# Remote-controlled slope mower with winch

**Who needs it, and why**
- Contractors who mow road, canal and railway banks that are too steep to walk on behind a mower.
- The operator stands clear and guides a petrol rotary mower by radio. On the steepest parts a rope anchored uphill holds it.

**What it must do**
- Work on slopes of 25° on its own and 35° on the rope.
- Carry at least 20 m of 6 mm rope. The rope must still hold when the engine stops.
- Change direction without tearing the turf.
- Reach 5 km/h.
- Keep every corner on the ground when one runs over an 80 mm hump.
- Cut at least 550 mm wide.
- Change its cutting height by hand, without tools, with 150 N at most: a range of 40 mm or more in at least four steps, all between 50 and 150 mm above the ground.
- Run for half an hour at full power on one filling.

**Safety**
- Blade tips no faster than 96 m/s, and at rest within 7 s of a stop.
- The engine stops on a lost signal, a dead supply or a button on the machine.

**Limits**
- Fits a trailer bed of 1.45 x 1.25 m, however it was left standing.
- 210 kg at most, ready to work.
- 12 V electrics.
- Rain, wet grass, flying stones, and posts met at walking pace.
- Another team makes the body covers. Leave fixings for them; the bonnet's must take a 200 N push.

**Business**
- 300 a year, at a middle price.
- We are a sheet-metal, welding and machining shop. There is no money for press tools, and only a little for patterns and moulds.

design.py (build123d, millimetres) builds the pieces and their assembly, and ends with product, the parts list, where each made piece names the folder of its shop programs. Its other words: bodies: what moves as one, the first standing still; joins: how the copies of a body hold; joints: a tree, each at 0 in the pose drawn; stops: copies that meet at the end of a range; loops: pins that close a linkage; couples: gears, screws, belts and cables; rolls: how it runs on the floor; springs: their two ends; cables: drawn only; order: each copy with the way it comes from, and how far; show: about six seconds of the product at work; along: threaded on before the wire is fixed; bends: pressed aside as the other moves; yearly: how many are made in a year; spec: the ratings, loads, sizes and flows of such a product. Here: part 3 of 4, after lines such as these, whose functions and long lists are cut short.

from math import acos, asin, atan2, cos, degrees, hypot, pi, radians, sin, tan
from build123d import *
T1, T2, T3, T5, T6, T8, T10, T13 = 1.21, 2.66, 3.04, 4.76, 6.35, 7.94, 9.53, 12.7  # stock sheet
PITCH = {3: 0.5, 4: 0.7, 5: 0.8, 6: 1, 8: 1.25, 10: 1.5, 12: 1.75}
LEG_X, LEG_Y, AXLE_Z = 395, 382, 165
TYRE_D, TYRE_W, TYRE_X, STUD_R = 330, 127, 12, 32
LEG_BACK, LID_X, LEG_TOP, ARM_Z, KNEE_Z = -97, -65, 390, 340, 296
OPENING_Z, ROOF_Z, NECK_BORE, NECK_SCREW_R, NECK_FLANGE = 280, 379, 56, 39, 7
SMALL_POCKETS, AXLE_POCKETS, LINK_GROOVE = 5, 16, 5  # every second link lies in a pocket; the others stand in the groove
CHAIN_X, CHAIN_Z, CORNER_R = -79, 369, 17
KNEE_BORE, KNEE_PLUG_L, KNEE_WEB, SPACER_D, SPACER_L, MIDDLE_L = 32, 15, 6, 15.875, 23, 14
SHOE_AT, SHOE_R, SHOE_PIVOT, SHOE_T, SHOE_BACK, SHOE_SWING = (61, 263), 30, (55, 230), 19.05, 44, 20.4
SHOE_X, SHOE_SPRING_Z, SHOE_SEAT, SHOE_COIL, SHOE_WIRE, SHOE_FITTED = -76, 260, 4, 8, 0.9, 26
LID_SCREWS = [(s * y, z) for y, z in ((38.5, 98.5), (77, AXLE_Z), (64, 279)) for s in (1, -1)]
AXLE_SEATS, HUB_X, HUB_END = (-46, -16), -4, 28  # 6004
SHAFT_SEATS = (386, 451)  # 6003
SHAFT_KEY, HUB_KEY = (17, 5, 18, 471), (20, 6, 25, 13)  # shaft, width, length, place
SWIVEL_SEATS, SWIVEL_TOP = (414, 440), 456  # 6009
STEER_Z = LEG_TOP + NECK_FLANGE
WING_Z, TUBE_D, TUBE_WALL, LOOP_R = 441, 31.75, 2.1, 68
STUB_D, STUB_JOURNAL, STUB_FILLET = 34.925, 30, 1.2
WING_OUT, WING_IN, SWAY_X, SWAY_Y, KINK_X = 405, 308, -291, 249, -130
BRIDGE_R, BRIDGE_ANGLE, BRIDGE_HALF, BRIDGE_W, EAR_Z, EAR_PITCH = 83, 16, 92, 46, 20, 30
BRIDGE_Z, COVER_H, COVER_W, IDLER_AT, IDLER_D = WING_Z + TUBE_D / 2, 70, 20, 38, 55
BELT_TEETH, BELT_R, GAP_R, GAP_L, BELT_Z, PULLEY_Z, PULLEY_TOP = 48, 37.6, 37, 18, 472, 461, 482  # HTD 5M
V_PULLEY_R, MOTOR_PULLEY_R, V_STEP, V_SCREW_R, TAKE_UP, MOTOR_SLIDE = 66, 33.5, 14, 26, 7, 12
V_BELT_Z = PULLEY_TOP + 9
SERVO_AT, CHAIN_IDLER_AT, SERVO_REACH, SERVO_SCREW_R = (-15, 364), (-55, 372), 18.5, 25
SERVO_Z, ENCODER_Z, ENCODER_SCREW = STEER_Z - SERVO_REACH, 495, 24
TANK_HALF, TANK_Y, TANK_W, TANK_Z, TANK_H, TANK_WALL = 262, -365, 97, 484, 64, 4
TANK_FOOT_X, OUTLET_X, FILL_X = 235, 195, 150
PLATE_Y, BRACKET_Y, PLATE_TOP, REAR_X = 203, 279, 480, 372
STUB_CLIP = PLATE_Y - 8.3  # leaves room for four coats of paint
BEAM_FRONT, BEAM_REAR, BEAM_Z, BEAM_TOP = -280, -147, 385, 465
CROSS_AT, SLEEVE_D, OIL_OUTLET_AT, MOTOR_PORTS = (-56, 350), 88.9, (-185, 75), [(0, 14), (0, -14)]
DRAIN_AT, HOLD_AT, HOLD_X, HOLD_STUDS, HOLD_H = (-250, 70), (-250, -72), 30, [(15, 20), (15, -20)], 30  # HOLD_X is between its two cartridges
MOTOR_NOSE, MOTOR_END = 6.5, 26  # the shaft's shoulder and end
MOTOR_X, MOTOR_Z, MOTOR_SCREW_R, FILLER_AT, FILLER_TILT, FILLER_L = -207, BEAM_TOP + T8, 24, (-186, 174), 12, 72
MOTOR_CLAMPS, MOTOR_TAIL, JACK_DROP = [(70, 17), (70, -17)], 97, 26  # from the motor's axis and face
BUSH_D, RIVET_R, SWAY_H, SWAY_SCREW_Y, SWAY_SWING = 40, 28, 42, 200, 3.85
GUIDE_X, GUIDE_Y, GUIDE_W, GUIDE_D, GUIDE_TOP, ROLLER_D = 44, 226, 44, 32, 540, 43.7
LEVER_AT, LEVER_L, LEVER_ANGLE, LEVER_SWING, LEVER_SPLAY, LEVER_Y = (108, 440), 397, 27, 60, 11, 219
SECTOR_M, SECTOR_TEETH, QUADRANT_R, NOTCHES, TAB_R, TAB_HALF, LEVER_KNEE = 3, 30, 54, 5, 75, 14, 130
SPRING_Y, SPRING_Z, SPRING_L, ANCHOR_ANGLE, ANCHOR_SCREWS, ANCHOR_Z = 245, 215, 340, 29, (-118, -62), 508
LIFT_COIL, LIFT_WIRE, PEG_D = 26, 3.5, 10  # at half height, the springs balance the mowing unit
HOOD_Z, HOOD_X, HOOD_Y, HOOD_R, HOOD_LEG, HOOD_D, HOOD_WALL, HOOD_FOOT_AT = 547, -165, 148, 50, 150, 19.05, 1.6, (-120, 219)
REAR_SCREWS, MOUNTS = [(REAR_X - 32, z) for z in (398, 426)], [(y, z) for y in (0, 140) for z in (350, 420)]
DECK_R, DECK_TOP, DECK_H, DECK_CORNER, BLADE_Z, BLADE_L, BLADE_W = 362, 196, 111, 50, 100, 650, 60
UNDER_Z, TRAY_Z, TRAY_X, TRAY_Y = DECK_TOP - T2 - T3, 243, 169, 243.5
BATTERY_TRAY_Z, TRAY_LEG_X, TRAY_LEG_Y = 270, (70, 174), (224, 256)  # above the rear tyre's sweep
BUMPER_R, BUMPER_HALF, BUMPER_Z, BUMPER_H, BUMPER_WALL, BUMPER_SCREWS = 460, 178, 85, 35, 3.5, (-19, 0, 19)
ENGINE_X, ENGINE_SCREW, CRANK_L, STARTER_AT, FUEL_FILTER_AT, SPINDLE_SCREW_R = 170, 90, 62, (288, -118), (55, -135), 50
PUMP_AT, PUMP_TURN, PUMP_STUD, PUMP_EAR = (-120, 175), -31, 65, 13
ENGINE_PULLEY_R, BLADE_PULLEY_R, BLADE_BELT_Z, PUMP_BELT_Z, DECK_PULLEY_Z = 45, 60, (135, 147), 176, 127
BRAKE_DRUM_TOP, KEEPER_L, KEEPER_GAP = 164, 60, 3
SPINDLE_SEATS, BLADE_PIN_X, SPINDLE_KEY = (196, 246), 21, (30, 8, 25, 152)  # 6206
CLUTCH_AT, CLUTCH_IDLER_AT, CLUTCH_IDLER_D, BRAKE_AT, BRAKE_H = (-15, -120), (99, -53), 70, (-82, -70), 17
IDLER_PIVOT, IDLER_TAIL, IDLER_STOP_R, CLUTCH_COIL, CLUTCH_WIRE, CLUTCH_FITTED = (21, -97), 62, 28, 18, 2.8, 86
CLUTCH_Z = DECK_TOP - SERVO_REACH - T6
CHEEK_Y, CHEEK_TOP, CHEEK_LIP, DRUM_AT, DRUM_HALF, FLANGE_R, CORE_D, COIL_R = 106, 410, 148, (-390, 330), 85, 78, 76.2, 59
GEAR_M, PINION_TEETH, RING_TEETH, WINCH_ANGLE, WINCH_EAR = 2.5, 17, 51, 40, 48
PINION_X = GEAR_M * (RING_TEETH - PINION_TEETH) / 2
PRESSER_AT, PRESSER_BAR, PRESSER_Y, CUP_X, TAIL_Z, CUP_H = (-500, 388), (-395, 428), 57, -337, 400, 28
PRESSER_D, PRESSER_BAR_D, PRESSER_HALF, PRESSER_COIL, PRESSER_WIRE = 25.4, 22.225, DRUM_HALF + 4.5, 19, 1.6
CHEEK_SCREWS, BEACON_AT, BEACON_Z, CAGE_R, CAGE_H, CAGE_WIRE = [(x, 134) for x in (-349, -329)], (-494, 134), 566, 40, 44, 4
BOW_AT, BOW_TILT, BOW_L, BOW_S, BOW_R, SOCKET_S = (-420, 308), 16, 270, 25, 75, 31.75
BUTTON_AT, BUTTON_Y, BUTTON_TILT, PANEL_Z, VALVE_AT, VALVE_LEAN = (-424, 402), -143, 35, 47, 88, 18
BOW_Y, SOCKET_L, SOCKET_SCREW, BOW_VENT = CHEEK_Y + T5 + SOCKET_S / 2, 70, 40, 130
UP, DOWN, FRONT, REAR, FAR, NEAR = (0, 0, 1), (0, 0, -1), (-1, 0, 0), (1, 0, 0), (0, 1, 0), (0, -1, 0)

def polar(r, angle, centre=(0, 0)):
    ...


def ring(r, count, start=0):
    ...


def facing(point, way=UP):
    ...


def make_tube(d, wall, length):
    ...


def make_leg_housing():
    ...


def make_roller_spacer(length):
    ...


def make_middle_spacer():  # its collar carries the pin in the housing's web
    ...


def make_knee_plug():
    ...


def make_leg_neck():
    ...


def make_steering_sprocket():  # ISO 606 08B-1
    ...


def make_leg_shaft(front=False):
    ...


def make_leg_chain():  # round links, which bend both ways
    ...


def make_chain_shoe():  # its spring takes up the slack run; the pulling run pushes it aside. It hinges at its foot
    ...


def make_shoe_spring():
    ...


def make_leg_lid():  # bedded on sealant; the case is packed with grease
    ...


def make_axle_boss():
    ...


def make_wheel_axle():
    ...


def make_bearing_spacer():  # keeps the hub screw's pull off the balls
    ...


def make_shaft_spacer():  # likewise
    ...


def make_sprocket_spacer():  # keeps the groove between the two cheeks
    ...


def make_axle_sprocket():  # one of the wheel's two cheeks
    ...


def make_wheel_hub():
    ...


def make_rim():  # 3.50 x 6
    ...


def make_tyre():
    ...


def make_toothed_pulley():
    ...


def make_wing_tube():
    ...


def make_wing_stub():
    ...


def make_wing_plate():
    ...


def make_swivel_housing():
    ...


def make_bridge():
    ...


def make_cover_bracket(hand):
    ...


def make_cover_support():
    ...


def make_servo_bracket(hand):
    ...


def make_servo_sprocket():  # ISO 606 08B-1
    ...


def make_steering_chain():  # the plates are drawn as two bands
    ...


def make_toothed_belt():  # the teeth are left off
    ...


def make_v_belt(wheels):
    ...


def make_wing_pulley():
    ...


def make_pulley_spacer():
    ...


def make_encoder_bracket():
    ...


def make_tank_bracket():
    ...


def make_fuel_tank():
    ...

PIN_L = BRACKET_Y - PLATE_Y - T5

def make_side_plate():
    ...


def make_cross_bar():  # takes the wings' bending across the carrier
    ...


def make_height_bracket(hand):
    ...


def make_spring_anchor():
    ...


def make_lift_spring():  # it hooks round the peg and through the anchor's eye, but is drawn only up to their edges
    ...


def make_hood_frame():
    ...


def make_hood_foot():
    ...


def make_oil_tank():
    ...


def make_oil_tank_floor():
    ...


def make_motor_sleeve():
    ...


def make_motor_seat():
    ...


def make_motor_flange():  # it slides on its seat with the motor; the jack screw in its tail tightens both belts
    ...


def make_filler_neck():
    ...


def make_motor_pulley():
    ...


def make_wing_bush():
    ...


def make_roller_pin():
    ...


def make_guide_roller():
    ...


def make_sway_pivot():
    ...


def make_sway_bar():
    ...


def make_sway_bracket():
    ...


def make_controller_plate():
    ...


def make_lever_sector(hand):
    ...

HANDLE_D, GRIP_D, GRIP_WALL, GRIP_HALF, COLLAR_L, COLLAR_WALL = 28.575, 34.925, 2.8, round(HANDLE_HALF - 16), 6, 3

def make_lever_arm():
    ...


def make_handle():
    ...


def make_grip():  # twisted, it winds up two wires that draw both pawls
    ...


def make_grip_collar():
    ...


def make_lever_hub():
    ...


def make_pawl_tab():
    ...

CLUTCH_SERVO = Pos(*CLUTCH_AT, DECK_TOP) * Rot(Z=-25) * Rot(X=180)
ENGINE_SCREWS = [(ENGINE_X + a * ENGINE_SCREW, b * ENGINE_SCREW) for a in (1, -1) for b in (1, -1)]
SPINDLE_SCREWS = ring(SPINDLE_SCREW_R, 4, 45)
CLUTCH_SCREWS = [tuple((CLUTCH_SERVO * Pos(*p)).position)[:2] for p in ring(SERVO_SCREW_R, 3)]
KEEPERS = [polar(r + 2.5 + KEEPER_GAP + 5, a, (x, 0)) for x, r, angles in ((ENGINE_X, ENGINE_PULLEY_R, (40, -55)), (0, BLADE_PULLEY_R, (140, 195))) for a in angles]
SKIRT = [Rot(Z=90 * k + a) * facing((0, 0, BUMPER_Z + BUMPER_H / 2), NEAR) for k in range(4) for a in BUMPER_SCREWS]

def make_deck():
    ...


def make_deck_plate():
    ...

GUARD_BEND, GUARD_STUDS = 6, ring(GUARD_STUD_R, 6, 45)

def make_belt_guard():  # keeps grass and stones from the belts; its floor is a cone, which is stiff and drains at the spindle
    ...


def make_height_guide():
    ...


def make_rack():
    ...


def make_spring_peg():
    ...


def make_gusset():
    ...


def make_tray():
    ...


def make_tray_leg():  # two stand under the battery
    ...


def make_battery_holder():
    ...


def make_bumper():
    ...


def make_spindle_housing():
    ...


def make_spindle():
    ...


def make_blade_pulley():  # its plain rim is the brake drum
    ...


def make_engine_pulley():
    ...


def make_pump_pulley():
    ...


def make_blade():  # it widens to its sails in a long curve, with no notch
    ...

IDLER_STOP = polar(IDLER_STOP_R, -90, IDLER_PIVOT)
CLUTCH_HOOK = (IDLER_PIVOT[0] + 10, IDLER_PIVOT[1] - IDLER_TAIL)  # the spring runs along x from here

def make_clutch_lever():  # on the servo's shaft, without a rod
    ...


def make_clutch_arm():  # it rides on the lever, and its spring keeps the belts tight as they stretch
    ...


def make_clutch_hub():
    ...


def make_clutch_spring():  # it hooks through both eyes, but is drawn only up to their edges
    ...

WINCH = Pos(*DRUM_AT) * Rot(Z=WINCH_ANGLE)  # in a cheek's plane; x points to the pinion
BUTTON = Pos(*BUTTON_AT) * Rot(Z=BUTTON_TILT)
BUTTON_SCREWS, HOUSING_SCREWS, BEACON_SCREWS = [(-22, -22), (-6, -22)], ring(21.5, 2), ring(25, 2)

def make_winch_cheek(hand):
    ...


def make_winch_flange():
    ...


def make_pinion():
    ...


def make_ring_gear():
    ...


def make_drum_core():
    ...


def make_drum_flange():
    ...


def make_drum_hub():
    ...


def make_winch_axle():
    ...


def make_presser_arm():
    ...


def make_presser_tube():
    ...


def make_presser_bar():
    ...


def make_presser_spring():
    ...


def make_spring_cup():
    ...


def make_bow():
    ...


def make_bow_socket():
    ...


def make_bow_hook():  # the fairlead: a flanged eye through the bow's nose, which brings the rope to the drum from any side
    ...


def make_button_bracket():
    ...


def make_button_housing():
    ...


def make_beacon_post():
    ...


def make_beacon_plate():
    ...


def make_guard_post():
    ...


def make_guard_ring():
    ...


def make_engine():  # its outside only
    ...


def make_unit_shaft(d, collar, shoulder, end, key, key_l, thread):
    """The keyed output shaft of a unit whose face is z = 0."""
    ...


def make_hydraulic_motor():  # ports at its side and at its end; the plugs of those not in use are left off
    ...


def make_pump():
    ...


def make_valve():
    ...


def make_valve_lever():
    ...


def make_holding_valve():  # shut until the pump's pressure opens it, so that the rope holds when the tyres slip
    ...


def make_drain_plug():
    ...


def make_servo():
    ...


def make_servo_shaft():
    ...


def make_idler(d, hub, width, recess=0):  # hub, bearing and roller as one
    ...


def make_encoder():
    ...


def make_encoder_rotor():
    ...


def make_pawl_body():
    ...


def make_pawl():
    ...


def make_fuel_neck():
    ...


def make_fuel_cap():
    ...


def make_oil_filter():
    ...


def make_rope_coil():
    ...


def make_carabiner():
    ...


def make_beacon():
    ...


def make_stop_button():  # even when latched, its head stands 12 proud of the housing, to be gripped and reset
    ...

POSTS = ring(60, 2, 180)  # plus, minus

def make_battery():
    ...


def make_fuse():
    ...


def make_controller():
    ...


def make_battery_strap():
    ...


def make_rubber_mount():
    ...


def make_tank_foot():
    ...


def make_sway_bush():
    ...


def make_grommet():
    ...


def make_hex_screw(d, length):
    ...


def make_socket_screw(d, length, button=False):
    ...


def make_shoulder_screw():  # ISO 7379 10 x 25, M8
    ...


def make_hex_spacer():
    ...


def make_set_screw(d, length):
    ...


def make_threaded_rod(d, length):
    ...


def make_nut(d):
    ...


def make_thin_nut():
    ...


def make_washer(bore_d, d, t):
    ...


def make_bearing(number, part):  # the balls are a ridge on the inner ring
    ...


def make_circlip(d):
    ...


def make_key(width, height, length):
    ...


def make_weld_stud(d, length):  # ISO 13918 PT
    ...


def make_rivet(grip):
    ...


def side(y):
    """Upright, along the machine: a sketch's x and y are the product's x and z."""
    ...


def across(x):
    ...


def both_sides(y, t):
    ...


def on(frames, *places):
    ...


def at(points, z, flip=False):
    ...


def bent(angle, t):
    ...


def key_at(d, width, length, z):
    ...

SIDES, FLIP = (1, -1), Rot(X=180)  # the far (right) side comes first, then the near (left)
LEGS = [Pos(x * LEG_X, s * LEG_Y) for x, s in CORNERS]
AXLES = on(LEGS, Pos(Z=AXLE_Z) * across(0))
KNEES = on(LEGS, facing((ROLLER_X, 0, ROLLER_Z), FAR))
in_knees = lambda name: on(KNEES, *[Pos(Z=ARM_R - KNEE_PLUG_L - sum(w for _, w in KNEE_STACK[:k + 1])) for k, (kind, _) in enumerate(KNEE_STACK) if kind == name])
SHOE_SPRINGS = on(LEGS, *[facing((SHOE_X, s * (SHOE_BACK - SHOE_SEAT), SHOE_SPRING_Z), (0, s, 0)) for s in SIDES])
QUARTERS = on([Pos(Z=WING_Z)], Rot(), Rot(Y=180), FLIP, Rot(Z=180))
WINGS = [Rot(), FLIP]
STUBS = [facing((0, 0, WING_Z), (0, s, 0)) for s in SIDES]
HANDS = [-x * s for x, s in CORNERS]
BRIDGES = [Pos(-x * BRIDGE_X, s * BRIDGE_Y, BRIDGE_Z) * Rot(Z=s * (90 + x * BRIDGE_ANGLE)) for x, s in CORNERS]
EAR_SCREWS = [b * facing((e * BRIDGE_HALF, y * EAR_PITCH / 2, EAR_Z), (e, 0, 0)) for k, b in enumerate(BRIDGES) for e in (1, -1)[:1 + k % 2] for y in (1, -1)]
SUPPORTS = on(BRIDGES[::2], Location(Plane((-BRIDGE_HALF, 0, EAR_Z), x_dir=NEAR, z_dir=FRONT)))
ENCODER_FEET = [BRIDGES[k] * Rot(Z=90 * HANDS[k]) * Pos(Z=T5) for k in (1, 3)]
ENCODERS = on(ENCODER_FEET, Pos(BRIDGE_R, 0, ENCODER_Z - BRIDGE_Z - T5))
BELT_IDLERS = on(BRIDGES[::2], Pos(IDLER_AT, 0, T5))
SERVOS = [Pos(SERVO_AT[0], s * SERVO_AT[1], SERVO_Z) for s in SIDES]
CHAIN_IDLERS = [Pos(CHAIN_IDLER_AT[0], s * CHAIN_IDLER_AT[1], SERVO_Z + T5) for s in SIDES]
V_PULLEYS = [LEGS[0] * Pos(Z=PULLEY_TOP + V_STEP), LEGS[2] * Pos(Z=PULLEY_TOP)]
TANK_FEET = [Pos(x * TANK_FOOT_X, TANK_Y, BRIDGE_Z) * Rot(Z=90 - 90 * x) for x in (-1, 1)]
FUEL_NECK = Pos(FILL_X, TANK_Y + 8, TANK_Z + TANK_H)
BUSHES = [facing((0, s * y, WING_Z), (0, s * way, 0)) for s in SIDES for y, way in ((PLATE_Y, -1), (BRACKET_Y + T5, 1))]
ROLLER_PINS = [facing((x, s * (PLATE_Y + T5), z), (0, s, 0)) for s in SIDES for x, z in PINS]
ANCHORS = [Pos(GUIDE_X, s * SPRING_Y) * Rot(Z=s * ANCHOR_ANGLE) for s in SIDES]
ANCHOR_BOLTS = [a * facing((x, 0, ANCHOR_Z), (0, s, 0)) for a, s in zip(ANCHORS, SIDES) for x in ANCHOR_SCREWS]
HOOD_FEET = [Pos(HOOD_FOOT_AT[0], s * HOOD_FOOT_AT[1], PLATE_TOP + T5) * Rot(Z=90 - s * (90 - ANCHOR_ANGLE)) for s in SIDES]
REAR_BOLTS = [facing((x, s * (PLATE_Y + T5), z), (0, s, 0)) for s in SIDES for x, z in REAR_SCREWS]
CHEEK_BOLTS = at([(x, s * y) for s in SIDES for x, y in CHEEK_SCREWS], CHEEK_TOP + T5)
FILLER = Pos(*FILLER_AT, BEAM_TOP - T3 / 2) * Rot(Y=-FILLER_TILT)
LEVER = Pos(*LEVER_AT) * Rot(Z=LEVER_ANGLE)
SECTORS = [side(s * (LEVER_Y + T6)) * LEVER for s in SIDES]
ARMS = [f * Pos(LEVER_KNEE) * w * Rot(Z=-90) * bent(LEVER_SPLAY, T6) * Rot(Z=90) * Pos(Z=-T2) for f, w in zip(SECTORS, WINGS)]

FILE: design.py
PAWL_TABS = [side(s * (PLATE_Y + T5 / 2)) * LEVER * Location(Plane((TAB_R - T13, 0, 0), x_dir=(0, 0, -s), z_dir=REAR)) for s in SIDES]
ENGINE, PUMP = Pos(ENGINE_X, 0, DECK_TOP), Pos(*PUMP_AT, DECK_TOP) * Rot(Z=PUMP_TURN)
CLUTCH = Pos(*CLUTCH_AT, DECK_TOP) * FLIP
IDLER_ARM_Z = CLUTCH_Z - 0.3 - T6
CLUTCH_IDLER, CLUTCH_SPRING = Pos(*CLUTCH_IDLER_AT, IDLER_ARM_Z) * FLIP, facing((*CLUTCH_HOOK, CLUTCH_Z), REAR)
BATTERY = Pos(TRAY_X + 30, TRAY_Y, BATTERY_TRAY_Z + T5 + T2)
HOLD, DRAIN = Pos(*HOLD_AT, BEAM_Z) * FLIP, Pos(*DRAIN_AT, BEAM_Z) * FLIP
HANDLE = side(0) * LEVER * Pos(LEVER_L)
DRUM = side(0) * WINCH

DRUM_ENDS = on([DRUM], Pos(Z=DRUM_HALF + T5), FLIP * Pos(Z=DRUM_HALF + T5))
WINCH_AXLES = [DRUM, side(0) * Pos(*PRESSER_AT)]
TRAVEL_MOTOR, WINCH_MOTOR = Pos(MOTOR_X, 0, MOTOR_Z), side(-CHEEK_Y - T5 - T6) * WINCH * Pos(PINION_X) * FLIP
VALVE = Location(Plane((WINCH_MOTOR * Pos(Z=-VALVE_AT)).position - Vector(56, 0, 0), x_dir=NEAR, z_dir=FRONT))
STOP = side(BUTTON_Y) * BUTTON * Rot(X=-90)
BOW = Pos(BOW_AT[0], 0, BOW_AT[1]) * Rot(Y=BOW_TILT)
SOCKETS = [BOW * Pos(-SOCKET_SCREW, s * BOW_Y) for s in SIDES]
BOW_HOOK = BOW * facing((-BOW_L - BOW_S / 2, 0, 0), FRONT)
ROPE_END = (BOW_HOOK * Pos(Z=18)).position
BEACON = Pos(*BEACON_AT, BEACON_Z)
CONTROLLER_AT = (70, 385)
CONTROLLER_HOLES = [(y - CONTROLLER_AT[0], z - CONTROLLER_AT[1]) for y, z in MOUNTS]
CONTROLLER = across(REAR_X + 15) * Pos(*CONTROLLER_AT)

if __name__ == "__main__":
    def copies(piece, places):
        return [place * piece for place in places]

    key_5, clip_17, nut_6, nut_8 = make_key(5, 5, 16), make_circlip(17), make_nut(6), make_nut(8)
    assembly = Compound(children=[
        *copies(make_leg_housing(), LEGS),  # Leg housing
        *copies(make_set_screw(6, 6), on(LEGS[::2], Pos(Z=ARM_Z + 0.5) * FLIP)),  # Leg plug
        *copies(make_bearing(6200, "whole"), in_knees("Chain roller")),  # Chain roller
        *copies(make_roller_spacer(SPACER_L), in_knees("Roller spacer")),  # Roller spacer
        *copies(make_roller_spacer(LINK_GROOVE), in_knees("Groove spacer")),  # Groove spacer
        *copies(make_middle_spacer(), in_knees("Middle spacer")),  # Middle spacer
        *copies(make_knee_plug(), KNEES),  # Knee plug
        *copies(make_tube(10, 0, 130), on(KNEES, Pos(Z=-65))),  # Knee pin
        *copies(make_leg_neck(), LEGS),  # Leg neck
        *copies(make_bearing(6003, "outer"), on(LEGS, *[Pos(Z=z) for z in SHAFT_SEATS])),  # Shaft bearing outer
        *copies(make_bearing(6003, "inner"), on(LEGS, *[Pos(Z=z) for z in SHAFT_SEATS])),  # Shaft bearing inner
        *copies(make_shaft_spacer(), LEGS),  # Shaft spacer
        *copies(make_leg_shaft(front=True), LEGS[::2]),  # Front leg shaft
        *copies(make_leg_shaft(), LEGS[1::2]),  # Leg shaft
        *copies(make_steering_sprocket(), on(LEGS, Pos(Z=STEER_Z))),  # Steering sprocket

        *copies(make_hex_screw(8, 25), on(LEGS, *at(ring(NECK_SCREW_R, 3), STEER_Z + T6))),  # Neck screw, thread lock
        *copies(make_leg_chain(), LEGS),  # Leg chain
        *copies(make_leg_lid(), on(LEGS, across(LID_X))),  # Leg lid
        *copies(make_socket_screw(6, 16, True), on(LEGS, *on([across(LID_X)], *at(LID_SCREWS, T6)))),  # Lid screw, thread lock
        *copies(make_chain_shoe(), on(LEGS, across(SHOE_X), across(SHOE_X) * Rot(Y=180))),  # Chain shoe
        *copies(make_tube(6, 0, 28), on(LEGS, *[facing((LID_X + T6, s * SHOE_PIVOT[0], SHOE_PIVOT[1]), FRONT) for s in SIDES])),  # Shoe pin
        *copies(make_shoe_spring(), SHOE_SPRINGS),  # Shoe spring

        *copies(make_set_screw(10, 6), on(SHOE_SPRINGS, Pos(Z=SHOE_FITTED + 6))),  # Tension screw, thread lock
        *copies(make_axle_boss(), AXLES),  # Axle boss
        *copies(make_bearing(6004, "outer"), on(AXLES, *[Pos(Z=x) for x in AXLE_SEATS])),  # Axle bearing outer
        *copies(make_bearing(6004, "inner"), on(AXLES, *[Pos(Z=x) for x in AXLE_SEATS])),  # Axle bearing inner
        *copies(make_bearing_spacer(), AXLES),  # Bearing spacer
        *copies(make_wheel_axle(), AXLES),  # Wheel axle
        *copies(make_axle_sprocket(), on(AXLES, Pos(Z=CHAIN_X + LINK_GROOVE / 2), Pos(Z=CHAIN_X - LINK_GROOVE / 2 - T5))),  # Axle sprocket
        *copies(make_sprocket_spacer(), on(AXLES, Pos(Z=CHAIN_X))),  # Sprocket spacer
        *copies(make_key(6, 6, 25), on(AXLES, key_at(*HUB_KEY))),  # Hub key
        *copies(make_wheel_hub(), AXLES),  # Wheel hub
        *copies(make_washer(8.4, 30, 4), on(AXLES, Pos(Z=HUB_END))),  # Hub washer
        *copies(make_hex_screw(8, 25), on(AXLES, Pos(Z=HUB_END + 4))),  # Hub screw, thread lock
        *copies(make_hex_screw(10, 25), on(AXLES, *at(ring(STUD_R, 3), TYRE_X - 8, True))),  # Wheel stud
        *copies(make_nut(10), on(AXLES, *at(ring(STUD_R, 3), TYRE_X + 3))),  # Wheel nut
        *copies(make_rim(), on(AXLES, Pos(Z=TYRE_X))),  # Rim
        *copies(make_tyre(), on(AXLES, Pos(Z=TYRE_X))),  # Tyre
        *copies(make_bearing(6009, "outer"), on(LEGS, *[Pos(Z=z) for z in SWIVEL_SEATS])),  # Swivel bearing outer
        *copies(make_bearing(6009, "inner"), on(LEGS, *[Pos(Z=z) for z in SWIVEL_SEATS])),  # Swivel bearing inner
        *copies(make_circlip(45), on(LEGS, Pos(Z=SWIVEL_TOP))),  # Neck circlip
        *copies(make_key(5, 5, 18), on(LEGS, key_at(*SHAFT_KEY))),  # Shaft key
        *copies(make_toothed_pulley(), LEGS),  # Toothed pulley
        *copies(clip_17, on(LEGS[1::2], Pos(Z=PULLEY_TOP))),  # Shaft circlip

        *copies(make_wing_stub(), STUBS),  # Wing stub
        *copies(make_wing_tube(), QUARTERS),  # Wing tube
        *copies(make_wing_plate(), [Pos(Z=4 + T5 / 2) * q * Pos(-LEG_X, LEG_Y) for q in QUARTERS]),  # Wing plate
        *copies(make_swivel_housing(), LEGS),  # Swivel housing
        *copies(make_bridge(), BRIDGES),  # Bridge
        *copies(make_cover_bracket(1), on(BRIDGES[::3], Pos(Z=COVER_H - T6))),  # Cover bracket A
        *copies(make_cover_bracket(-1), on(BRIDGES[1:3], Pos(Z=COVER_H - T6))),  # Cover bracket B
        *copies(make_weld_stud(8, 20), [b * Pos(24, hand * (BRIDGE_W - COVER_W) / 2, COVER_H) for b, hand in zip(BRIDGES, HANDS)]),  # Cover stud
        *copies(make_hex_screw(6, 12), EAR_SCREWS),  # Ear screw, thread lock
        *copies(make_cover_support(), SUPPORTS),  # Cover support
        *copies(make_hex_screw(6, 16), on(SUPPORTS, *at(ring(EAR_PITCH / 2, 2), T3))),  # Support screw, thread lock
        *copies(make_grommet(), on(SUPPORTS, Pos(0, 52) * bent(48, T3) * Pos(0, 42) * bent(42, T3) * Pos(0, 20)) + [STOP * Pos(Z=-T3)]),  # Grommet
        Pos(Z=SERVO_Z) * make_servo_bracket(1),  # Right servo bracket-1
        Pos(Z=SERVO_Z) * make_servo_bracket(-1),  # Left servo bracket-1
        *copies(make_servo(), SERVOS + [CLUTCH_SERVO]),  # Servo
        *copies(make_servo_shaft(), SERVOS + [CLUTCH]),  # Servo shaft
        *copies(make_hex_screw(6, 16), on(SERVOS, *at(ring(SERVO_SCREW_R, 3), T5)) + at(CLUTCH_SCREWS, UNDER_Z, True)),  # Servo screw, thread lock
        *copies(nut_8, on(SERVOS + [CLUTCH], Pos(Z=SERVO_REACH + T6))),  # Servo nut
        *copies(make_servo_sprocket(), on(SERVOS, Pos(Z=SERVO_REACH))),  # Servo sprocket
        *copies(make_steering_chain(), on([Pos(Z=STEER_Z + T6 / 2)], *WINGS)),  # Steering chain
        *copies(make_idler(28, 9.5, 15), CHAIN_IDLERS),  # Chain idler
        *copies(make_socket_screw(8, 40), on(CHAIN_IDLERS, Pos(Z=24.5))),  # Chain idler screw
        *copies(nut_8, on(CHAIN_IDLERS, Pos(Z=-T5) * FLIP)),  # Chain idler nut
        *copies(make_toothed_belt(), on([Pos(Z=BELT_Z)], *WINGS)),  # Toothed belt
        *copies(make_idler(IDLER_D, 2, 17), BELT_IDLERS),  # Belt idler
        *copies(make_socket_screw(8, 35), on(BELT_IDLERS, Pos(Z=19))),  # Belt idler screw
        *copies(nut_8, on(BELT_IDLERS, Pos(Z=-T5) * FLIP)),  # Belt idler nut
        LEGS[0] * Pos(Z=PULLEY_TOP) * make_pulley_spacer(),  # Pulley spacer-1
        *copies(make_wing_pulley(), V_PULLEYS),  # Wing pulley
        *copies(make_socket_screw(6, 40), on(V_PULLEYS[:1], *at(ring(V_SCREW_R, 6, 30), 13))),  # Long pulley screw, thread lock
        *copies(make_socket_screw(6, 25), on(V_PULLEYS[1:], *at(ring(V_SCREW_R, 6, 30), 13))),  # Short pulley screw, thread lock
        *copies(make_encoder_bracket(), ENCODER_FEET),  # Encoder bracket
        *copies(make_hex_screw(6, 16), on(ENCODER_FEET, Pos(Z=T3))),  # Encoder bracket screw
        *copies(nut_6, on(ENCODER_FEET, Pos(Z=-T5) * FLIP)),  # Encoder bracket nut
        *copies(make_encoder(), ENCODERS),  # Encoder
        *copies(make_encoder_rotor(), ENCODERS),  # Encoder rotor
        *copies(make_socket_screw(3, 22), on(ENCODERS, *at(ring(ENCODER_SCREW, 2, 90), 18))),  # Encoder screw, thread lock
        *copies(make_threaded_rod(6, 180), on(LEGS[1::2], Pos(Z=ARM_Z + 175))),  # Encoder rod
        *copies(make_thin_nut(), on(LEGS[1::2], Pos(Z=ARM_Z) * FLIP, Pos(Z=ENCODER_Z + 15))),  # Rod nut
        *copies(make_tank_bracket(), on(TANK_FEET, Pos(Z=-T5))),  # Tank bracket
        Pos(0, TANK_Y, TANK_Z) * make_fuel_tank(),  # Fuel tank-1
        *copies(make_tank_foot(), TANK_FEET),  # Tank foot
        *copies(make_hex_screw(8, 20), on(TANK_FEET, Pos(Z=-T5) * FLIP)),  # Tank screw, thread lock
        *copies(make_tube(7, 1.5, 20), at([(x * OUTLET_X, TANK_Y) for x in (-1, 1)], TANK_Z, True)),  # Fuel outlet
        FUEL_NECK * make_fuel_neck(),  # Fuel neck-1
        FUEL_NECK * make_fuel_cap(),  # Fuel cap-1
        *copies(make_sway_bush(), on([Pos(SWAY_X, 0, WING_Z)], *[w * Pos(Y=SWAY_Y) for w in WINGS])),  # Sway bush
        *copies(make_circlip(STUB_JOURNAL), on(STUBS, Pos(Z=STUB_CLIP + 0.1))),  # Stub circlip

        Pos(Z=BEAM_TOP - T3) * make_oil_tank(),  # Oil tank-1
        Pos(Z=BEAM_Z) * make_oil_tank_floor(),  # Oil tank floor-1
        Pos(*OIL_OUTLET_AT, BEAM_Z) * FLIP * make_tube(16, 2, 25),  # Oil outlet-1
        DRAIN * make_washer(12, 22, 10),  # Drain boss-1
        DRAIN * Pos(Z=10) * make_drain_plug(),  # Drain plug-1
        HOLD * make_holding_valve(),  # Holding valve-1
        *copies(make_weld_stud(6, 40), on([HOLD], *at(HOLD_STUDS, 0))),  # Holding valve stud
        *copies(nut_6, on([HOLD], *at(HOLD_STUDS, HOLD_H))),  # Holding valve nut
        Pos(MOTOR_X, 0, BEAM_Z) * make_motor_sleeve(),  # Motor sleeve-1
        TRAVEL_MOTOR * Pos(Z=-T8) * make_motor_seat(),  # Motor seat-1
        TRAVEL_MOTOR * make_motor_flange(),  # Motor flange-1
        *copies(make_hex_screw(8, 16), on([TRAVEL_MOTOR], *at(MOTOR_CLAMPS, T5))),  # Slide screw, thread lock
        facing((BEAM_REAR + 60, 0, MOTOR_Z - JACK_DROP), REAR) * make_hex_screw(8, 60),  # Jack screw, thread lock-1
        FILLER * make_filler_neck(),  # Filler neck-1
        FILLER * Pos(Z=FILLER_L) * make_oil_filter(),  # Oil filter-1
        *copies(make_side_plate(), both_sides(PLATE_Y, T5)),  # Side plate
        side(0) * Pos(*CROSS_AT) * make_cross_bar(),  # Cross bar-1
        *copies(make_hex_screw(12, 25), [facing((CROSS_AT[0], s * (BRACKET_Y + T5), CROSS_AT[1]), (0, s, 0)) for s in SIDES]),  # Cross bar screw, thread lock
        side(BRACKET_Y + T5) * make_height_bracket(1),  # Right height bracket-1
        side(-BRACKET_Y - T5) * make_height_bracket(-1),  # Left height bracket-1
        *copies(make_wing_bush(), BUSHES),  # Wing bush
        *copies(make_rivet(6 + T5), on(BUSHES, *at(ring(RIVET_R, 4, 45), 6))),  # Bush rivet
        *copies(make_roller_pin(), ROLLER_PINS),  # Roller pin
        *copies(make_hex_screw(10, 20), on(ROLLER_PINS, Pos(Z=-T5) * FLIP)),  # Inner pin screw, thread lock
        *copies(make_hex_screw(10, 20), on(ROLLER_PINS, Pos(Z=PIN_L + T5))),  # Outer pin screw, thread lock
        *copies(make_guide_roller(), ROLLER_PINS[:3] + ROLLER_PINS[4:7]),  # Guide roller
        *copies(make_spring_anchor(), on(ANCHORS, side(0))),  # Spring anchor
        *copies(make_hex_screw(8, 20), on(ANCHOR_BOLTS, Pos(Z=1.5 * T5))),  # Anchor screw
        *copies(nut_8, on(ANCHOR_BOLTS, Pos(Z=-T5 / 2) * FLIP)),  # Anchor nut
        *copies(make_lift_spring(), [Pos(GUIDE_X, s * SPRING_Y, SPRING_Z) for s in SIDES]),  # Lift spring
        Pos(Z=HOOD_Z) * make_hood_frame(),  # Hood frame-1
        *copies(make_hood_foot(), HOOD_FEET),  # Hood foot
        *copies(make_hex_screw(8, 20), on(HOOD_FEET, Pos(Z=T5))),  # Hood screw
        *copies(nut_8, on(HOOD_FEET, Pos(Z=-T5) * FLIP)),  # Hood nut
        across(REAR_X - T5) * make_controller_plate(),  # Controller plate-1
        *copies(make_hex_screw(8, 20), REAR_BOLTS),  # Rear screw
        *copies(nut_8, on(REAR_BOLTS, Pos(Z=-2 * T5) * FLIP)),  # Rear nut
        *copies(make_rubber_mount(), on([across(REAR_X)], *at(MOUNTS, 0))),  # Rubber mount
        *copies(make_socket_screw(5, 10), on([across(REAR_X)], *at(MOUNTS, -T5, True))),  # Mount screw, thread lock
        CONTROLLER * make_controller(),  # Controller-1
        *copies(make_hydraulic_motor(), [TRAVEL_MOTOR, WINCH_MOTOR]),  # Hydraulic motor
        *copies(make_unit_shaft(16, 20, MOTOR_NOSE, MOTOR_END, 5, 16, 6), [TRAVEL_MOTOR, WINCH_MOTOR]),  # Motor shaft
        *copies(key_5, on([TRAVEL_MOTOR, WINCH_MOTOR], key_at(16, 5, 16, (MOTOR_NOSE + MOTOR_END) / 2))),  # Motor key
        *copies(make_hex_screw(6, 16), on([TRAVEL_MOTOR * Pos(Z=T5), WINCH_MOTOR * Pos(Z=T6)], *at(ring(MOTOR_SCREW_R, 3, 60), 0))),  # Motor screw, thread lock
        TRAVEL_MOTOR * make_motor_pulley(),  # Motor pulley-1
        *copies(make_washer(6.4, 24, 2), [TRAVEL_MOTOR * Pos(Z=MOTOR_END + 0.5), PUMP * FLIP * Pos(Z=32.5), *on(LEGS[::2], Pos(Z=PULLEY_TOP))]),  # Pulley washer
        *copies(make_hex_screw(6, 16), [TRAVEL_MOTOR * Pos(Z=MOTOR_END + 2.5), PUMP * FLIP * Pos(Z=34.5), *on(LEGS[::2], Pos(Z=PULLEY_TOP + 2))]),  # Pulley screw, thread lock
        *copies(make_v_belt([(-LEG_X, LEG_Y, V_PULLEY_R), (MOTOR_X, 0, MOTOR_PULLEY_R)]), [Pos(Z=V_BELT_Z + V_STEP), Pos(Z=V_BELT_Z) * FLIP]),  # Travel belt
        facing((BEAM_FRONT, 0, WING_Z), FRONT) * make_sway_pivot(),  # Sway pivot-1
        *copies(make_sway_bar(), [across(SWAY_X) * Pos(0, WING_Z) * turned for turned in (Rot(), Rot(Y=180))]),  # Sway bar
        *copies(make_socket_screw(6, 20, True), [facing((SWAY_X + T5, s * SWAY_SCREW_Y, WING_Z), REAR) for s in SIDES]),  # Sway screw
        *copies(nut_6, [facing((SWAY_X - T5, s * SWAY_SCREW_Y, WING_Z), FRONT) for s in SIDES]),  # Sway nut
        Pos(Z=CHEEK_TOP) * make_sway_bracket(),  # Sway bracket-1
        facing((BEAM_FRONT - 16 - T5, 0, WING_Z), FRONT) * make_hex_screw(10, 20),  # Sway pivot screw, thread lock-1
        *copies(make_hex_screw(8, 20), CHEEK_BOLTS),  # Cheek screw
        *copies(nut_8, on(CHEEK_BOLTS, Pos(Z=-2 * T5) * FLIP)),  # Cheek nut

        SECTORS[0] * make_lever_sector(1),  # Right sector-1
        SECTORS[1] * make_lever_sector(-1),  # Left sector-1
        *copies(make_lever_hub(), ROLLER_PINS[3::4]),  # Lever hub
        *copies(make_lever_arm(), ARMS),  # Lever arm

        HANDLE * make_handle(),  # Handle-1
        HANDLE * make_grip(),  # Grip-1
        *copies(make_grip_collar(), on([HANDLE], *[w * Pos(Z=GRIP_HALF + 0.5) for w in WINGS[::-1]])),  # Grip collar
        *copies(make_pawl_tab(), PAWL_TABS),  # Pawl tab
        *copies(make_pawl_body(), on(PAWL_TABS, Pos(Z=T13))),  # Pawl body
        *copies(make_pawl(), on(PAWL_TABS, Pos(Z=T13))),  # Pawl

        Pos() * make_deck(),  # Deck-1
        Pos(Z=UNDER_Z) * make_deck_plate(),  # Deck plate-1

        *copies(make_height_guide(), [Location(Plane((GUIDE_X, s * GUIDE_Y, (GUIDE_TOP + DECK_TOP) / 2), x_dir=(-s, 0, 0), z_dir=(0, s, 0))) for s in SIDES]),  # Height guide
        *copies(make_rack(), on(both_sides(GUIDE_Y - T6, T6), Pos(0, LEVER_AT[1]))),  # Rack
        *copies(make_spring_peg(), [facing((GUIDE_X, s * (GUIDE_Y + T3), SPRING_Z - PEG_D / 2), (0, s, 0)) for s in SIDES]),  # Spring peg
        *copies(make_gusset(), [Pos(GUIDE_X - GUIDE_W / 2 - 1, s * 250, DECK_TOP) * Rot(Z=-s * 140) * side(0) for s in SIDES]),  # Gusset
        *copies(make_tray(), [Pos(TRAY_X, TRAY_Y, BATTERY_TRAY_Z), Pos(TRAY_X, -TRAY_Y, TRAY_Z)]),  # Tray
        *copies(make_tray_leg(), [side(y) for y in TRAY_LEG_Y]),  # Tray leg
        BATTERY * Pos(Z=-T2) * make_battery_holder(),  # Battery holder-1
        BATTERY * make_battery(),  # Battery-1
        BATTERY * Pos(*POSTS[0], 125) * make_fuse(),  # Fuse-1
        *copies(make_hex_screw(6, 10), on([BATTERY], Pos(*POSTS[0], 127), Pos(*POSTS[1], 125))),  # Terminal screw
        BATTERY * make_battery_strap(),  # Battery strap-1
        *copies(make_bumper(), [Pos(Z=BUMPER_Z + BUMPER_H / 2) * Rot(Z=90 * k) for k in range(4)]),  # Bumper
        *copies(make_socket_screw(6, 16), on(SKIRT, Pos(Z=DECK_R + BUMPER_WALL + 0.2))),  # Bumper screw
        *copies(nut_6, on(SKIRT, Pos(Z=DECK_R - T2 - 0.04) * FLIP)),  # Bumper nut
        ENGINE * make_engine(),  # Engine-1
        ENGINE * FLIP * make_unit_shaft(25, 30, 12, CRANK_L, 8, 40, 10),  # Crankshaft-1
        ENGINE * FLIP * key_at(25, 8, 40, (12 + CRANK_L) / 2) * make_key(8, 7, 40),  # Engine key-1
        Pos(ENGINE_X) * make_engine_pulley(),  # Engine pulley-1
        ENGINE * FLIP * Pos(Z=CRANK_L + 0.5) * make_washer(10.5, 36, 3),  # Engine washer-1
        ENGINE * FLIP * Pos(Z=CRANK_L + 3.5) * make_hex_screw(10, 25),  # Crankshaft screw, thread lock-1
        *copies(make_hex_screw(8, 20), at(ENGINE_SCREWS + SPINDLE_SCREWS, UNDER_Z, True)),  # Deck screw, thread lock
        PUMP * make_pump(),  # Pump-1
        *copies(make_weld_stud(8, 25), on([PUMP], *at(ring(PUMP_STUD, 2), 0))),  # Pump stud
        *copies(nut_8, on([PUMP], *at(ring(PUMP_STUD, 2), PUMP_EAR))),  # Pump nut
        PUMP * FLIP * make_unit_shaft(16, 20, 12, 32, 5, 16, 6),  # Pump shaft-1
        PUMP * FLIP * key_at(16, 5, 16, 22) * key_5,  # Pump key-1
        PUMP * Pos(Z=PUMP_BELT_Z - DECK_TOP) * make_pump_pulley(),  # Pump pulley-1
        Pos(Z=PUMP_BELT_Z) * make_v_belt([(ENGINE_X, 0, ENGINE_PULLEY_R), (*PUMP_AT, ENGINE_PULLEY_R)]),  # Pump belt-1
        Pos() * make_spindle_housing(),  # Spindle housing-1
        *copies(make_bearing(6206, "outer"), [Pos(Z=z) for z in SPINDLE_SEATS]),  # Spindle bearing outer
        *copies(make_bearing(6206, "inner"), [Pos(Z=z) for z in SPINDLE_SEATS]),  # Spindle bearing inner
        Pos() * make_spindle(),  # Spindle-1
        key_at(*SPINDLE_KEY) * make_key(8, 7, 25),  # Spindle key-1
        Pos(Z=SPINDLE_SEATS[1] + 16) * make_circlip(30),  # Spindle circlip-1
        Pos() * make_blade_pulley(),  # Blade pulley-1
        *copies(make_v_belt([(0, 0, BLADE_PULLEY_R), (*CLUTCH_IDLER_AT, -CLUTCH_IDLER_D / 2 - 2.5), (ENGINE_X, 0, ENGINE_PULLEY_R)]), [Pos(Z=z) for z in BLADE_BELT_Z]),  # Blade belt
        *copies(make_weld_stud(6, 10), at(KEEPERS, UNDER_Z, True)),  # Keeper stud
        *copies(make_hex_spacer(), at(KEEPERS, UNDER_Z - 0.8, True)),  # Belt keeper
        *copies(make_tube(6, 0, 16), at(ring(BLADE_PIN_X, 2), BLADE_Z + 0.5)),  # Blade pin
        Pos(Z=BLADE_Z) * make_blade(),  # Blade-1
        Pos(Z=BLADE_Z) * FLIP * make_washer(13, 56, 5),  # Blade washer-1
        Pos(Z=BLADE_Z - 5) * FLIP * make_hex_screw(12, 35),  # Blade screw, thread lock-1
        Pos(Z=CLUTCH_Z) * make_clutch_lever(),  # Clutch lever-1
        Pos(*IDLER_STOP, CLUTCH_Z + T6) * FLIP * make_tube(8, 0, 14),  # Clutch pin-1
        Pos(*IDLER_PIVOT, CLUTCH_Z) * FLIP * make_shoulder_screw(),  # Arm pivot screw, thread lock-1
        Pos(Z=IDLER_ARM_Z) * make_clutch_arm(),  # Clutch arm-1
        Pos(*IDLER_PIVOT, CLUTCH_Z) * FLIP * make_clutch_hub(),  # Clutch hub-1
        CLUTCH_SPRING * make_clutch_spring(),  # Clutch spring-1
        CLUTCH_IDLER * make_idler(CLUTCH_IDLER_D, 9.5, 27, 8),  # Clutch idler-1
        CLUTCH_IDLER * Pos(Z=28.5) * make_hex_screw(8, 45),  # Clutch idler screw-1
        Pos(*BRAKE_AT, CLUTCH_Z) * FLIP * make_washer(8.4, 30, BRAKE_H),  # Brake pad-1
        Pos(*BRAKE_AT, CLUTCH_Z - BRAKE_H) * FLIP * make_hex_screw(8, 35),  # Brake screw-1
        *copies(nut_8, [Pos(*CLUTCH_IDLER_AT, IDLER_ARM_Z + T6), Pos(*BRAKE_AT, CLUTCH_Z + T6)]),  # Clutch nut
        Pos() * make_belt_guard(),  # Belt guard-1
        *copies(make_weld_stud(6, 10), at(GUARD_STUDS, DECK_TOP - T2, True)),  # Belt guard stud
        *copies(nut_6, at(GUARD_STUDS, DECK_TOP - T2 - T1, True)),  # Belt guard nut

        side(CHEEK_Y + T5) * make_winch_cheek(1),  # Right cheek-1
        side(-CHEEK_Y - T5) * make_winch_cheek(-1),  # Left cheek-1
        *copies(make_winch_axle(), WINCH_AXLES),  # Winch axle
        *copies(clip_17, on(WINCH_AXLES, Pos(Z=DRUM_HALF + T5), FLIP * Pos(Z=DRUM_HALF + T5))),  # Winch circlip
        *copies(make_hex_screw(8, 20), on(WINCH_AXLES, FLIP * Pos(Z=CHEEK_Y + T5), Pos(Z=CHEEK_Y + T5))),  # Winch axle screw, thread lock
        DRUM * Pos(Z=-DRUM_HALF) * make_drum_core(),  # Drum core-1
        *copies(make_drum_flange(), on(DRUM_ENDS, Pos(Z=-T5))),  # Drum flange
        *copies(make_drum_hub(), DRUM_ENDS),  # Drum hub
        *copies(make_bearing(6003, "outer"), on(DRUM_ENDS, Pos(Z=-10))),  # Drum bearing outer
        *copies(make_bearing(6003, "inner"), on(DRUM_ENDS, Pos(Z=-10))),  # Drum bearing inner
        DRUM_ENDS[0] * make_ring_gear(),  # Ring gear-1
        DRUM * make_rope_coil(),  # Rope-1
        WINCH_MOTOR * make_winch_flange(),  # Winch flange-1
        *copies(make_weld_stud(8, 20), on([WINCH_MOTOR], *at(ring(WINCH_EAR, 2, 90), T6, True))),  # Winch flange stud
        *copies(nut_8, on([WINCH_MOTOR], *at(ring(WINCH_EAR, 2, 90), 0, True))),  # Winch flange nut
        WINCH_MOTOR * make_pinion(),  # Pinion-1
        WINCH_MOTOR * facing((0, 14, 10.75), FAR) * make_set_screw(5, 6),  # Pinion screw, thread lock-1
        VALVE * make_valve(),  # Valve-1
        VALVE * Rot(Z=VALVE_LEAN) * make_valve_lever(),  # Valve lever-1
        WINCH_AXLES[1] * Pos(Z=-PRESSER_HALF) * make_presser_tube(),  # Presser tube-1
        side(PRESSER_Y + 3) * Pos(*PRESSER_BAR) * make_presser_bar(),  # Presser bar-1
        *copies(make_presser_arm(), [side(s * PRESSER_Y) for s in SIDES]),  # Presser arm
        *copies(make_spring_cup(), [Pos(CUP_X, s * PRESSER_Y, CHEEK_TOP + T5) for s in SIDES]),  # Spring cup
        *copies(make_presser_spring(), [Pos(CUP_X, s * PRESSER_Y, TAIL_Z) for s in SIDES]),  # Presser spring
        *copies(make_bow_socket(), SOCKETS),  # Bow socket
        BOW * make_bow(),  # Bow-1
        *copies(make_hex_screw(6, 40), on(SOCKETS, Pos(Z=SOCKET_S / 2))),  # Bow screw
        *copies(nut_6, on(SOCKETS, FLIP * Pos(Z=SOCKET_S / 2))),  # Bow nut
        BOW_HOOK * make_bow_hook(),  # Bow hook-1
        Pos(ROPE_END) * across(0) * make_carabiner(),  # Carabiner-1
        side(-CHEEK_Y - T5) * BUTTON * make_button_bracket(),  # Button bracket-1
        *copies(make_socket_screw(4, 8), on([side(-CHEEK_Y - T5) * BUTTON], *at(BUTTON_SCREWS, T3))),  # Button screw, thread lock
        STOP * make_button_housing(),  # Button housing-1
        *copies(make_socket_screw(4, 12), on([STOP], *at(HOUSING_SCREWS, -T3, True))),  # Housing screw
        STOP * Pos(Z=PANEL_Z) * make_stop_button(),  # Stop button-1
        STOP * Pos(Z=PANEL_Z - 3.5) * FLIP * make_washer(16, 20, 4),  # Button nut-1
        Pos(*BEACON_AT, CHEEK_TOP) * make_beacon_post(),  # Beacon post-1
        Pos(*BEACON_AT, CHEEK_TOP - T5) * FLIP * make_hex_screw(8, 20),  # Post screw, thread lock-1
        BEACON * make_beacon_plate(),  # Beacon plate-1
        *copies(make_guard_post(), on([BEACON], *at(ring(CAGE_R, 3, 25), T3))),  # Guard post
        BEACON * Pos(Z=T3 + CAGE_H) * make_guard_ring(),  # Guard ring-1
        BEACON * Pos(Z=T3) * make_beacon(),  # Beacon-1
        *copies(make_hex_screw(6, 16), on([BEACON], *at(BEACON_SCREWS, 0, True))),  # Beacon screw
    ])


# ---------------------------------------------------------------- product

STEEL, TOUGH, SHAFT, ALU, POM = "mild steel S235", "structural steel S355", "steel C45", "aluminium 6061-T6", "acetal (POM)"
TEAL, RED, GOLD, SKY, GREY, DARK, GREEN, LIME, ORANGE = (f"#{c} paint" for c in ("2590b0", "a81616", "b08c1e", "a3bad6", "a0a0a0", "454548", "5f8a2e", "149a1c", "c05a1e"))
ZINC, BLACK = "zinc steel", "black plastic"
MADE = {
    ("aluminium A356", "#b4b6b8 paint"): ["Leg housing"],
    (SHAFT, ZINC): ["Leg neck", "Front leg shaft", "Leg shaft", "Wheel hub", "Roller pin", "Winch axle", "Spindle", "Servo sprocket", "Motor pulley"],
    (SHAFT, "#c4c040 zinc steel"): ["Steering sprocket"],
    (TOUGH, ZINC): ["Wheel axle", "Axle sprocket", "Clutch lever", "Clutch arm"],
    (TOUGH, TEAL): ["Wing tube"],
    (TOUGH, GREY): ["Leg lid", "Bow"],
    (TOUGH, SKY): ["Cross bar"],
    (TOUGH, ORANGE): ["Ring gear"],
    (TOUGH, LIME): ["Right sector", "Left sector", "Pawl tab"],
    (TOUGH, GOLD): ["Rack", "Height guide"],
    (TOUGH, DARK): ["Right servo bracket", "Left servo bracket"],
    (TOUGH, "#1c48c8 paint"): ["Wing stub"],
    (STEEL, ZINC): ["Roller spacer", "Groove spacer", "Middle spacer", "Knee plug", "Shaft spacer", "Sprocket spacer", "Bearing spacer", "Clutch hub",
                    "Winch flange", "Presser tube", "Presser bar", "Presser arm"],
    (STEEL, TEAL): ["Encoder bracket"],
    (STEEL, "#2a6470 paint"): ["Sway bar"],
    (STEEL, RED): ["Cover bracket A", "Cover bracket B", "Cover support", "Oil tank", "Oil tank floor", "Motor sleeve", "Motor seat", "Sway pivot"],
    (STEEL, GOLD): ["Wing plate", "Spring peg", "Beacon post"],
    (STEEL, SKY): ["Side plate", "Right cheek", "Left cheek"],
    (STEEL, GREY): ["Axle boss", "Filler neck", "Spring anchor", "Hood frame", "Sway bracket", "Spring cup", "Handle", "Tray", "Tray leg", "Battery holder", "Bow socket",
                    "Bow hook", "Beacon plate", "Guard post", "Guard ring"],
    (STEEL, DARK): ["Bridge", "Right height bracket", "Left height bracket", "Hood foot", "Grip collar"],
    (STEEL, GREEN): ["Swivel housing", "Motor flange", "Button bracket"],
    (STEEL, LIME): ["Lever hub"],
    (STEEL, ORANGE): ["Lever arm", "Gusset", "Tank bracket", "Drum core", "Drum flange", "Drum hub"],
    (STEEL, "#5c5642 paint"): ["Controller plate"],
    (STEEL, "#c4c414 paint"): ["Deck plate"],
    ("steel DC01", "#c4c414 paint"): ["Deck", "Belt guard"],
    ("alloy steel 42CrMo4", "black paint"): ["Blade"],
    ("alloy steel 42CrMo4", ZINC): ["Pinion"],
    (ALU, "aluminium"): ["Toothed pulley", "Pulley spacer", "Engine pulley", "Pump pulley", "Blade pulley", "Spindle housing", "Grip"],
    (ALU, "#b01414"): ["Wing pulley"],
    (POM, "#b8b4a8 plastic"): ["Wing bush", "Guide roller", "Chain shoe"],
    (POM, BLACK): ["Button housing"],
    ("HDPE", "#969696 plastic"): ["Fuel tank"],
    ("HDPE", "#8798ab plastic"): ["Bumper"],
    ("spring steel", "steel"): ["Lift spring", "Shoe spring", "Clutch spring"],
    ("spring steel", ZINC): ["Presser spring"],
}
STANDARD = {
    "ISO4017 M6x10": ["Terminal screw"], "ISO4017 M6x12": ["Ear screw"], "ISO4017 M6x40": ["Bow screw"],
    "ISO4017 M6x16": ["Servo screw", "Motor screw", "Pulley screw", "Support screw", "Encoder bracket screw", "Beacon screw"],
    "ISO4017 M8x20": ["Tank screw", "Anchor screw", "Deck screw", "Winch axle screw", "Post screw", "Hood screw", "Rear screw", "Cheek screw"],
    "ISO4017 M8x25": ["Neck screw", "Hub screw"], "ISO4017 M8x35": ["Brake screw"], "ISO4017 M8x45": ["Clutch idler screw"],
    "ISO4017 M8x16": ["Slide screw"], "ISO4017 M8x60": ["Jack screw"],
    "ISO4017 M10x20": ["Sway pivot screw", "Inner pin screw", "Outer pin screw"], "ISO4017 M10x25": ["Wheel stud", "Crankshaft screw"],
    "ISO4017 M12x25": ["Cross bar screw"], "ISO4017 M12x35": ["Blade screw"],
    "ISO4762 M3x22": ["Encoder screw"], "ISO4762 M4x8": ["Button screw"], "ISO4762 M4x12": ["Housing screw"], "ISO4762 M5x10": ["Mount screw"], "ISO4762 M6x16": ["Bumper screw"],
    "ISO4762 M6x25": ["Short pulley screw"], "ISO4762 M6x40": ["Long pulley screw"], "ISO4762 M8x35": ["Belt idler screw"], "ISO4762 M8x40": ["Chain idler screw"],
    "ISO7380 M6x16": ["Lid screw"], "ISO7380 M6x20": ["Sway screw"], "ISO4026 M5x6": ["Pinion screw"], "ISO4026 M6x6": ["Leg plug"], "ISO4026 M10x6": ["Tension screw"],
    "ISO7040 M6": ["Bumper nut", "Bow nut", "Encoder bracket nut", "Sway nut", "Belt guard nut", "Holding valve nut"], "ISO7040 M10": ["Wheel nut"],
    "ISO7040 M8": ["Servo nut", "Chain idler nut", "Belt idler nut", "Anchor nut", "Hood nut", "Rear nut", "Cheek nut", "Pump nut", "Clutch nut", "Winch flange nut"],
    "ISO2338 6x16": ["Blade pin"], "ISO2338 6x28": ["Shoe pin"], "ISO2338 8x14": ["Clutch pin"], "ROD M6x180": ["Encoder rod"], "ISO4035 M6": ["Rod nut"], f"RIVET 5x{6 + T5:g}": ["Bush rivet"],
}


def listed_as(name):
    """Screws go in with thread lock, unless they have a lock nut, hold in plastic or carry current."""
    dry = ("Anchor", "Bumper", "Bow", "Chain idler", "Belt idler", "Clutch idler", "Brake", "Encoder bracket", "Hood", "Rear", "Sway", "Cheek", "Beacon", "Housing", "Terminal")
    return f"{name}, thread lock" if name.endswith(" screw") and name.removesuffix(" screw") not in dry else name


def thread(d, start, end, male=False, pitch=None):
    return {"male": male, "d": d, "pitch": pitch or PITCH[d], "from": start, "to": end}


def tapped(d, points, z0, z1):
    return [thread(d, (*p, z0), (*p, z1)) for p in points]


def unit(name, finish, material="steel", grams=None, threads=None, **more):
    return {"bought": name, "finish": finish, "material": material, **({"grams": grams} if grams else {}), **({"threads": threads} if threads else {}), **more}


ORIGIN = [(0, 0)]
ENGINE_NAME = "vertical-shaft petrol engine 390 cc, 7.6 kW, electric start, with pulse fuel pump, fuel filter, throttle servo and a 12 V run solenoid that stops it without current"
PUMP_NAME = "variable piston pump 6 cm3 for a closed loop, with charge pump, 100 bar relief valves and 12 V swashplate actuator"
MOTOR_NAME, SERVO_NAME = "hydraulic orbital motor 32 cm3, shaft 16", "worm gear servo motor 12 V 50 W, 25 N m"
WHEEL_NAME, PAWL_NAME = "wheel 13x5.00-6, tubeless, three holes", "index plunger M12x1.5, pin 6, travel 6, self-returning, for a pull wire"
VALVE_NAME, STOP_NAME = "hydraulic three-way ball valve with banjo fittings", "latching mushroom stop switch, M16 body, 30 mm head, 2 NC"
PORT = lambda r: (*polar(r, WINCH_ANGLE - 180), -VALVE_AT)
BOUGHT = {
    "Engine": unit(ENGINE_NAME, "#4f4b3c plastic", "aluminium", 26000, tapped(8, [(x - ENGINE_X, y) for x, y in ENGINE_SCREWS], 0, 20)),
    "Crankshaft": unit(ENGINE_NAME, "steel", threads=tapped(10, ORIGIN, CRANK_L - 25, CRANK_L)),

    "Pump": unit(PUMP_NAME, "aluminium", "aluminium", 3500),
    "Pump shaft": unit(PUMP_NAME, "steel", threads=tapped(6, ORIGIN, 17, 32)),
    "Hydraulic motor": unit(MOTOR_NAME, "#2f3d4d paint", grams=2100, threads=tapped(6, ring(MOTOR_SCREW_R, 3, 60), -14, 0) + [thread(16, PORT(16), PORT(30), pitch=1.5)]),
    "Motor shaft": unit(MOTOR_NAME, "steel", threads=tapped(6, ORIGIN, 11, 26)),
    "Servo": unit(SERVO_NAME, "aluminium", "aluminium", 1200, tapped(6, ring(SERVO_SCREW_R, 3), -14, 0)),
    "Servo shaft": unit(SERVO_NAME, "steel", threads=[thread(8, (0, 0, SERVO_REACH + 6), (0, 0, SERVO_REACH + 17), True)]),
    "Valve": unit(VALVE_NAME, ZINC, threads=[thread(16, (0, 0, -26), (0, 0, -38), True, 1.5)]),
    "Valve lever": unit(VALVE_NAME, ZINC),
    "Holding valve": unit("hydraulic valve block G1/4, 25 l/min: reducing valve set to 55 bar, vented to the pilot port, then overcentre valve set to 100 bar, pilot ratio 8", ZINC, grams=800),

    "Drain boss": unit("weld-on boss M12x1.5", RED, threads=[thread(12, (0, 0, 0), (0, 0, 10), pitch=1.5)]),
    "Drain plug": unit("hex plug M12x1.5 with seal, DIN 7604", ZINC, threads=[thread(12, (0, 0, 0), (0, 0, -10), True, 1.5)]),
    "Belt keeper": unit(f"hex spacer M6 x {KEEPER_L}", ZINC, threads=tapped(6, ORIGIN, 0, 14)),
    listed_as("Arm pivot screw"): unit("shoulder screw ISO 7379 10 x 25, M8", "blackened steel", threads=[thread(8, (0, 0, 0), (0, 0, -13), True)]),
    "Oil filter": unit("return filter head with breather, dipstick and banjo fitting", "aluminium", "aluminium", 200, [thread(36, (0, 0, 0), (0, 0, -14), True, 1.5)]),
    "Rim": unit(WHEEL_NAME, GREY, grams=1100),
    "Tyre": unit(WHEEL_NAME, "black rubber", "rubber", 1500),
    "Pawl body": unit(PAWL_NAME, ZINC, threads=[thread(12, (0, 0, 0), (0, 0, -20), True, 1.5)]),
    "Pawl": unit(PAWL_NAME, "yellow plastic", grams=20),
    "Encoder": unit("magnetic angle encoder", "#d8d4c8 plastic", "PA6", 40),
    "Encoder rotor": unit("magnetic angle encoder", "red plastic", "PA6", 15, tapped(6, ORIGIN, 3.1, 15)),
